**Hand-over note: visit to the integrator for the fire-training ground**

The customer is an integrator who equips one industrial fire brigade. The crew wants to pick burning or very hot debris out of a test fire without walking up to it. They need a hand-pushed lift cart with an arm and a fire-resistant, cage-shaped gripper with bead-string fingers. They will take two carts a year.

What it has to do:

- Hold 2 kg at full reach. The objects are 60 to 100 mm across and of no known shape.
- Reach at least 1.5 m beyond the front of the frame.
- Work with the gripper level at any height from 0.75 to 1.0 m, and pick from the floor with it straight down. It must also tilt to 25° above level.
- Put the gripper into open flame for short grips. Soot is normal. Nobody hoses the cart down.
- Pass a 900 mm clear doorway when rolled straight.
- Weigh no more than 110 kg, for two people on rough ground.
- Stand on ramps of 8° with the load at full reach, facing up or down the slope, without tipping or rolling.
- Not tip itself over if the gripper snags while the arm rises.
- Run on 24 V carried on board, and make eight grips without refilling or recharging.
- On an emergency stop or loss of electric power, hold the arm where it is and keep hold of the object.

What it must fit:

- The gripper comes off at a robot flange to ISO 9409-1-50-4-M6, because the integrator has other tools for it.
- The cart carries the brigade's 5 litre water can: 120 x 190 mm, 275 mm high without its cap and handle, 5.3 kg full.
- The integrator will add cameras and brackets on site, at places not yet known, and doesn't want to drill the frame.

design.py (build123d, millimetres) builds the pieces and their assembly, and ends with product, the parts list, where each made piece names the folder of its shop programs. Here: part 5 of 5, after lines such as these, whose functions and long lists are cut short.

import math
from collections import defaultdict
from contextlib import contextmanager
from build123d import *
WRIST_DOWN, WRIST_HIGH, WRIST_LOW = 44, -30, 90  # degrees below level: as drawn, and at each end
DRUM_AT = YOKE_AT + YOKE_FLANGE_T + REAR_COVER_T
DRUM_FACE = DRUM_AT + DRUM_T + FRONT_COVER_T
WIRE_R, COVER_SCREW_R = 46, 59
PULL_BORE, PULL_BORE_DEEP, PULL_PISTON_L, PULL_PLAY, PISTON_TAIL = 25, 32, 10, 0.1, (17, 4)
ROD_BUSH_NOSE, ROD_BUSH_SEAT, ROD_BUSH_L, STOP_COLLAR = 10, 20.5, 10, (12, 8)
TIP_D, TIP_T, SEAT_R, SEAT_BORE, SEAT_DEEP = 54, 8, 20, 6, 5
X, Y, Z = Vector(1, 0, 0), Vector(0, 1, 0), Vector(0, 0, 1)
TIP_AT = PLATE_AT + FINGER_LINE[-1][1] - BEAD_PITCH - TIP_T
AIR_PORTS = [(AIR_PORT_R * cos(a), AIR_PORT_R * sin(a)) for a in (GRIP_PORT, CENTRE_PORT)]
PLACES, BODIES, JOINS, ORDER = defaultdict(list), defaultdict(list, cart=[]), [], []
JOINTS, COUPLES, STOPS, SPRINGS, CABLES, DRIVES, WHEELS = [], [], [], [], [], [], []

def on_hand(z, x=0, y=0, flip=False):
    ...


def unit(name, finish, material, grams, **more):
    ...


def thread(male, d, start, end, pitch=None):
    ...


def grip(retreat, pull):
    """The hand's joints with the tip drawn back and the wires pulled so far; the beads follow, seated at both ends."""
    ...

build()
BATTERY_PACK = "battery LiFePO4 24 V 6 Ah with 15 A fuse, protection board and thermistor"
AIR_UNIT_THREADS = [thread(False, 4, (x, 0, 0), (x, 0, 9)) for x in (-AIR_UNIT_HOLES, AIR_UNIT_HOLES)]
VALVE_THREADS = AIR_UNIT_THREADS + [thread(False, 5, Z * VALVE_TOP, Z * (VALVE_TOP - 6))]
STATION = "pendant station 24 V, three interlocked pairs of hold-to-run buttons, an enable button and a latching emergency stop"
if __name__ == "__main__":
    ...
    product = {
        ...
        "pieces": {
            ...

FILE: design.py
            "Stop collar": unit("shaft collar DIN 705 A 6", "stainless steel", "stainless steel", 5, threads=[thread(False, 4, (3, 0, STOP_COLLAR[1] / 2), (6, 0, STOP_COLLAR[1] / 2))]),
            "Air fitting": unit("push-in fitting M5 for 6 mm tube, all metal", "nickel", "brass", 6, threads=[thread(True, 5, Z * 0, Z * -4)]),
            "Tube clip": unit("saddle clip for two 6 mm tubes", "black plastic", "PA6", 4),
            "Water can": unit("5 litre water can, filled", "#dfe3e6 plastic", "HDPE", 5300),
            "Battery": unit(BATTERY_PACK, "#26262a plastic", "ABS", 1700),
            "Pole boot": unit(BATTERY_PACK, "#a81e1e plastic", "PVC", 10),
            "Air tank": unit("air tank 2 litres, 1 MPa, with gauge, filling coupling, check valve and safety valve", "#7a1c1c paint", "steel", 1900),
            "Shut-off valve": unit("3/2 shut-off and dump valve, by hand, lockable", "#2a3038 plastic", "aluminium", 140, threads=AIR_UNIT_THREADS),
            "Grip regulator": unit("filter regulator 0 to 0.7 MPa with gauge", "#2a3038 plastic", "aluminium", 250, threads=AIR_UNIT_THREADS),
            "Centre regulator": unit("relieving regulator 0 to 0.2 MPa with gauge and backflow valve", "#2a3038 plastic", "aluminium", 200, threads=AIR_UNIT_THREADS),
            "Grip valve": unit("5/2 air valve with two coils 24 V 2 W, detented", "#1e3a5c plastic", "aluminium", 220, threads=VALVE_THREADS),
            "Centre valve": unit("3/2 air valve, direct acting, coil 24 V 2 W, venting at rest", "#1e3a5c plastic", "aluminium", 150, threads=VALVE_THREADS),
            "Throttle": unit("one-way throttle M5 for 6 mm tube, metering the air that leaves the valve, with lock nut", "nickel", "brass", 12, threads=[thread(True, 5, Z * 0, Z * -4)]),
            "Pendant": unit(STATION, "#8a8c88 plastic", "ABS", 380),
            "Stop button": unit(STATION, "#c8281e plastic", "ABS", 40),
        },
        "bodies": BODIES,
        "joins": JOINS,
        "joints": JOINTS,
        "stops": STOPS,
        "couples": COUPLES,
        "springs": SPRINGS,
        "drives": DRIVES,
        "tools": [{"on": "Tip plate-1", "at": on_hand(TIP_AT + TIP_T).position, "payload_kg": 2}],
        "rolls": {"along": [0, -1, 0], "wheels": WHEELS},
        # Supply: one 24 V rail from the 6 Ah battery (its own fuse, 15 A), through the main switch, an XT30 plug that fits nowhere else and the 10 A fuse F1.
        # Charging socket, 2 A: through the 3 A fuse F5 to the battery's side of the main switch; the diode D11 keeps its contacts dead.
        # Control lines, 0.6 A at most: the 1 A fuse F2 feeds the enable button and the load limiter; the 1 A fuse F3, behind K1, feeds the stop button's line and the brake.
        # Stop button: in series with the coil of K1 and with the feed of all six buttons, so it cuts both motors, the brake and all three valve coils.
        # K1 holds itself, and after a stop or a loss of supply only the enable button pulls it in. The grip valve's detent keeps the grip meanwhile.
        # Lift motor, 3.6 A at 300 N: bridge U1, which limits it to 6.5 A (560 N); its brake, 0.3 A, is released by Q1 while U1 has a command; red 6 mm cable.
        # Wrist actuator, 2 A, with its own end switches: behind the 4 A fuse F4, reversed by K2 and K3; black 5 mm cable, in a loop to the boom's rear end.
        # Top switch: in the command to rise. Bottom switches and slack-rope switch, in series: in the command to lower. Grey 4 mm cables.
        # Load cell: grey 4 mm cable to the load limiter, whose contact lies in the command to rise and opens at 210 N of rope pull, averaged over 0.1 s; grey 5 mm cable.
        # Wrist's slack-rope switch: one pole in the command to lower, one in the coil of K3 (hand down); grey 4 mm cable beside the actuator's.
        # Valve coils, three of 2 W: from the pendant's buttons, with diodes on the board; the centre valve's lies in parallel with the release coil; grey 5 mm cable.
        # Pendant: black 6 mm cable of nine cores.
        # Air, ten grips from a full tank; the shut-off valve vents all that lies behind it.
        # Grip: 0.55 MPa to the drum, throttled to 35 l/min of free air; the centre cylinder is vented.
        # Release, while it is held: the drum is vented, and 0.13 MPa drives the centre rod out, throttled to 6.5 l/min of free air.
        # Once it is let go, both are vented and the hand is soft: only the seal's 11 N and the slack beads resist the object.
        "cables": CABLES,
        "order": ORDER,
        "show": [
            {"move": {"roll": 250, "wrist": 85 - WRIST_DOWN}, "seconds": 1.4},
            {"move": {"lift": -250}, "seconds": 1.2},
            *[{"move": grip(5 * n, 0), "seconds": 0.05, "steady": True} for n in range(1, 23)],  # the soft hand gives way to the object
            *[{"move": grip(110, 0.5 * n), "seconds": 0.05, "steady": True} for n in range(1, 15)],  # the wires shut the fingers on it
            {"move": {"lift": 0, "wrist": -20, "roll": 0}, "seconds": 1.8},
        ],
        "carries": [{"on": ["Tip plate-1"], "newtons": 20}],
        "spec": {
            "grams": 105000,
            "volts": 24,
            "loads": [{"in": "Drum-1", "bar": 7}, {"in": "Cylinder-1", "bar": 2}],
            "flows": [
                {"of": "air", "bar": 5.5, "in": on_hand(DRUM_AT + 8, *AIR_PORTS[0]).position, "out": on_hand(DRUM_AT + PULL_BORE_DEEP - 1, WIRE_R - 6).position, "bore": 1.5},
                {"of": "air", "bar": 1.3, "in": on_hand(DRUM_AT + 8, *AIR_PORTS[1]).position, "out": on_hand(DRUM_FACE + 10).position, "bore": 1.5},
            ],
        },
    }
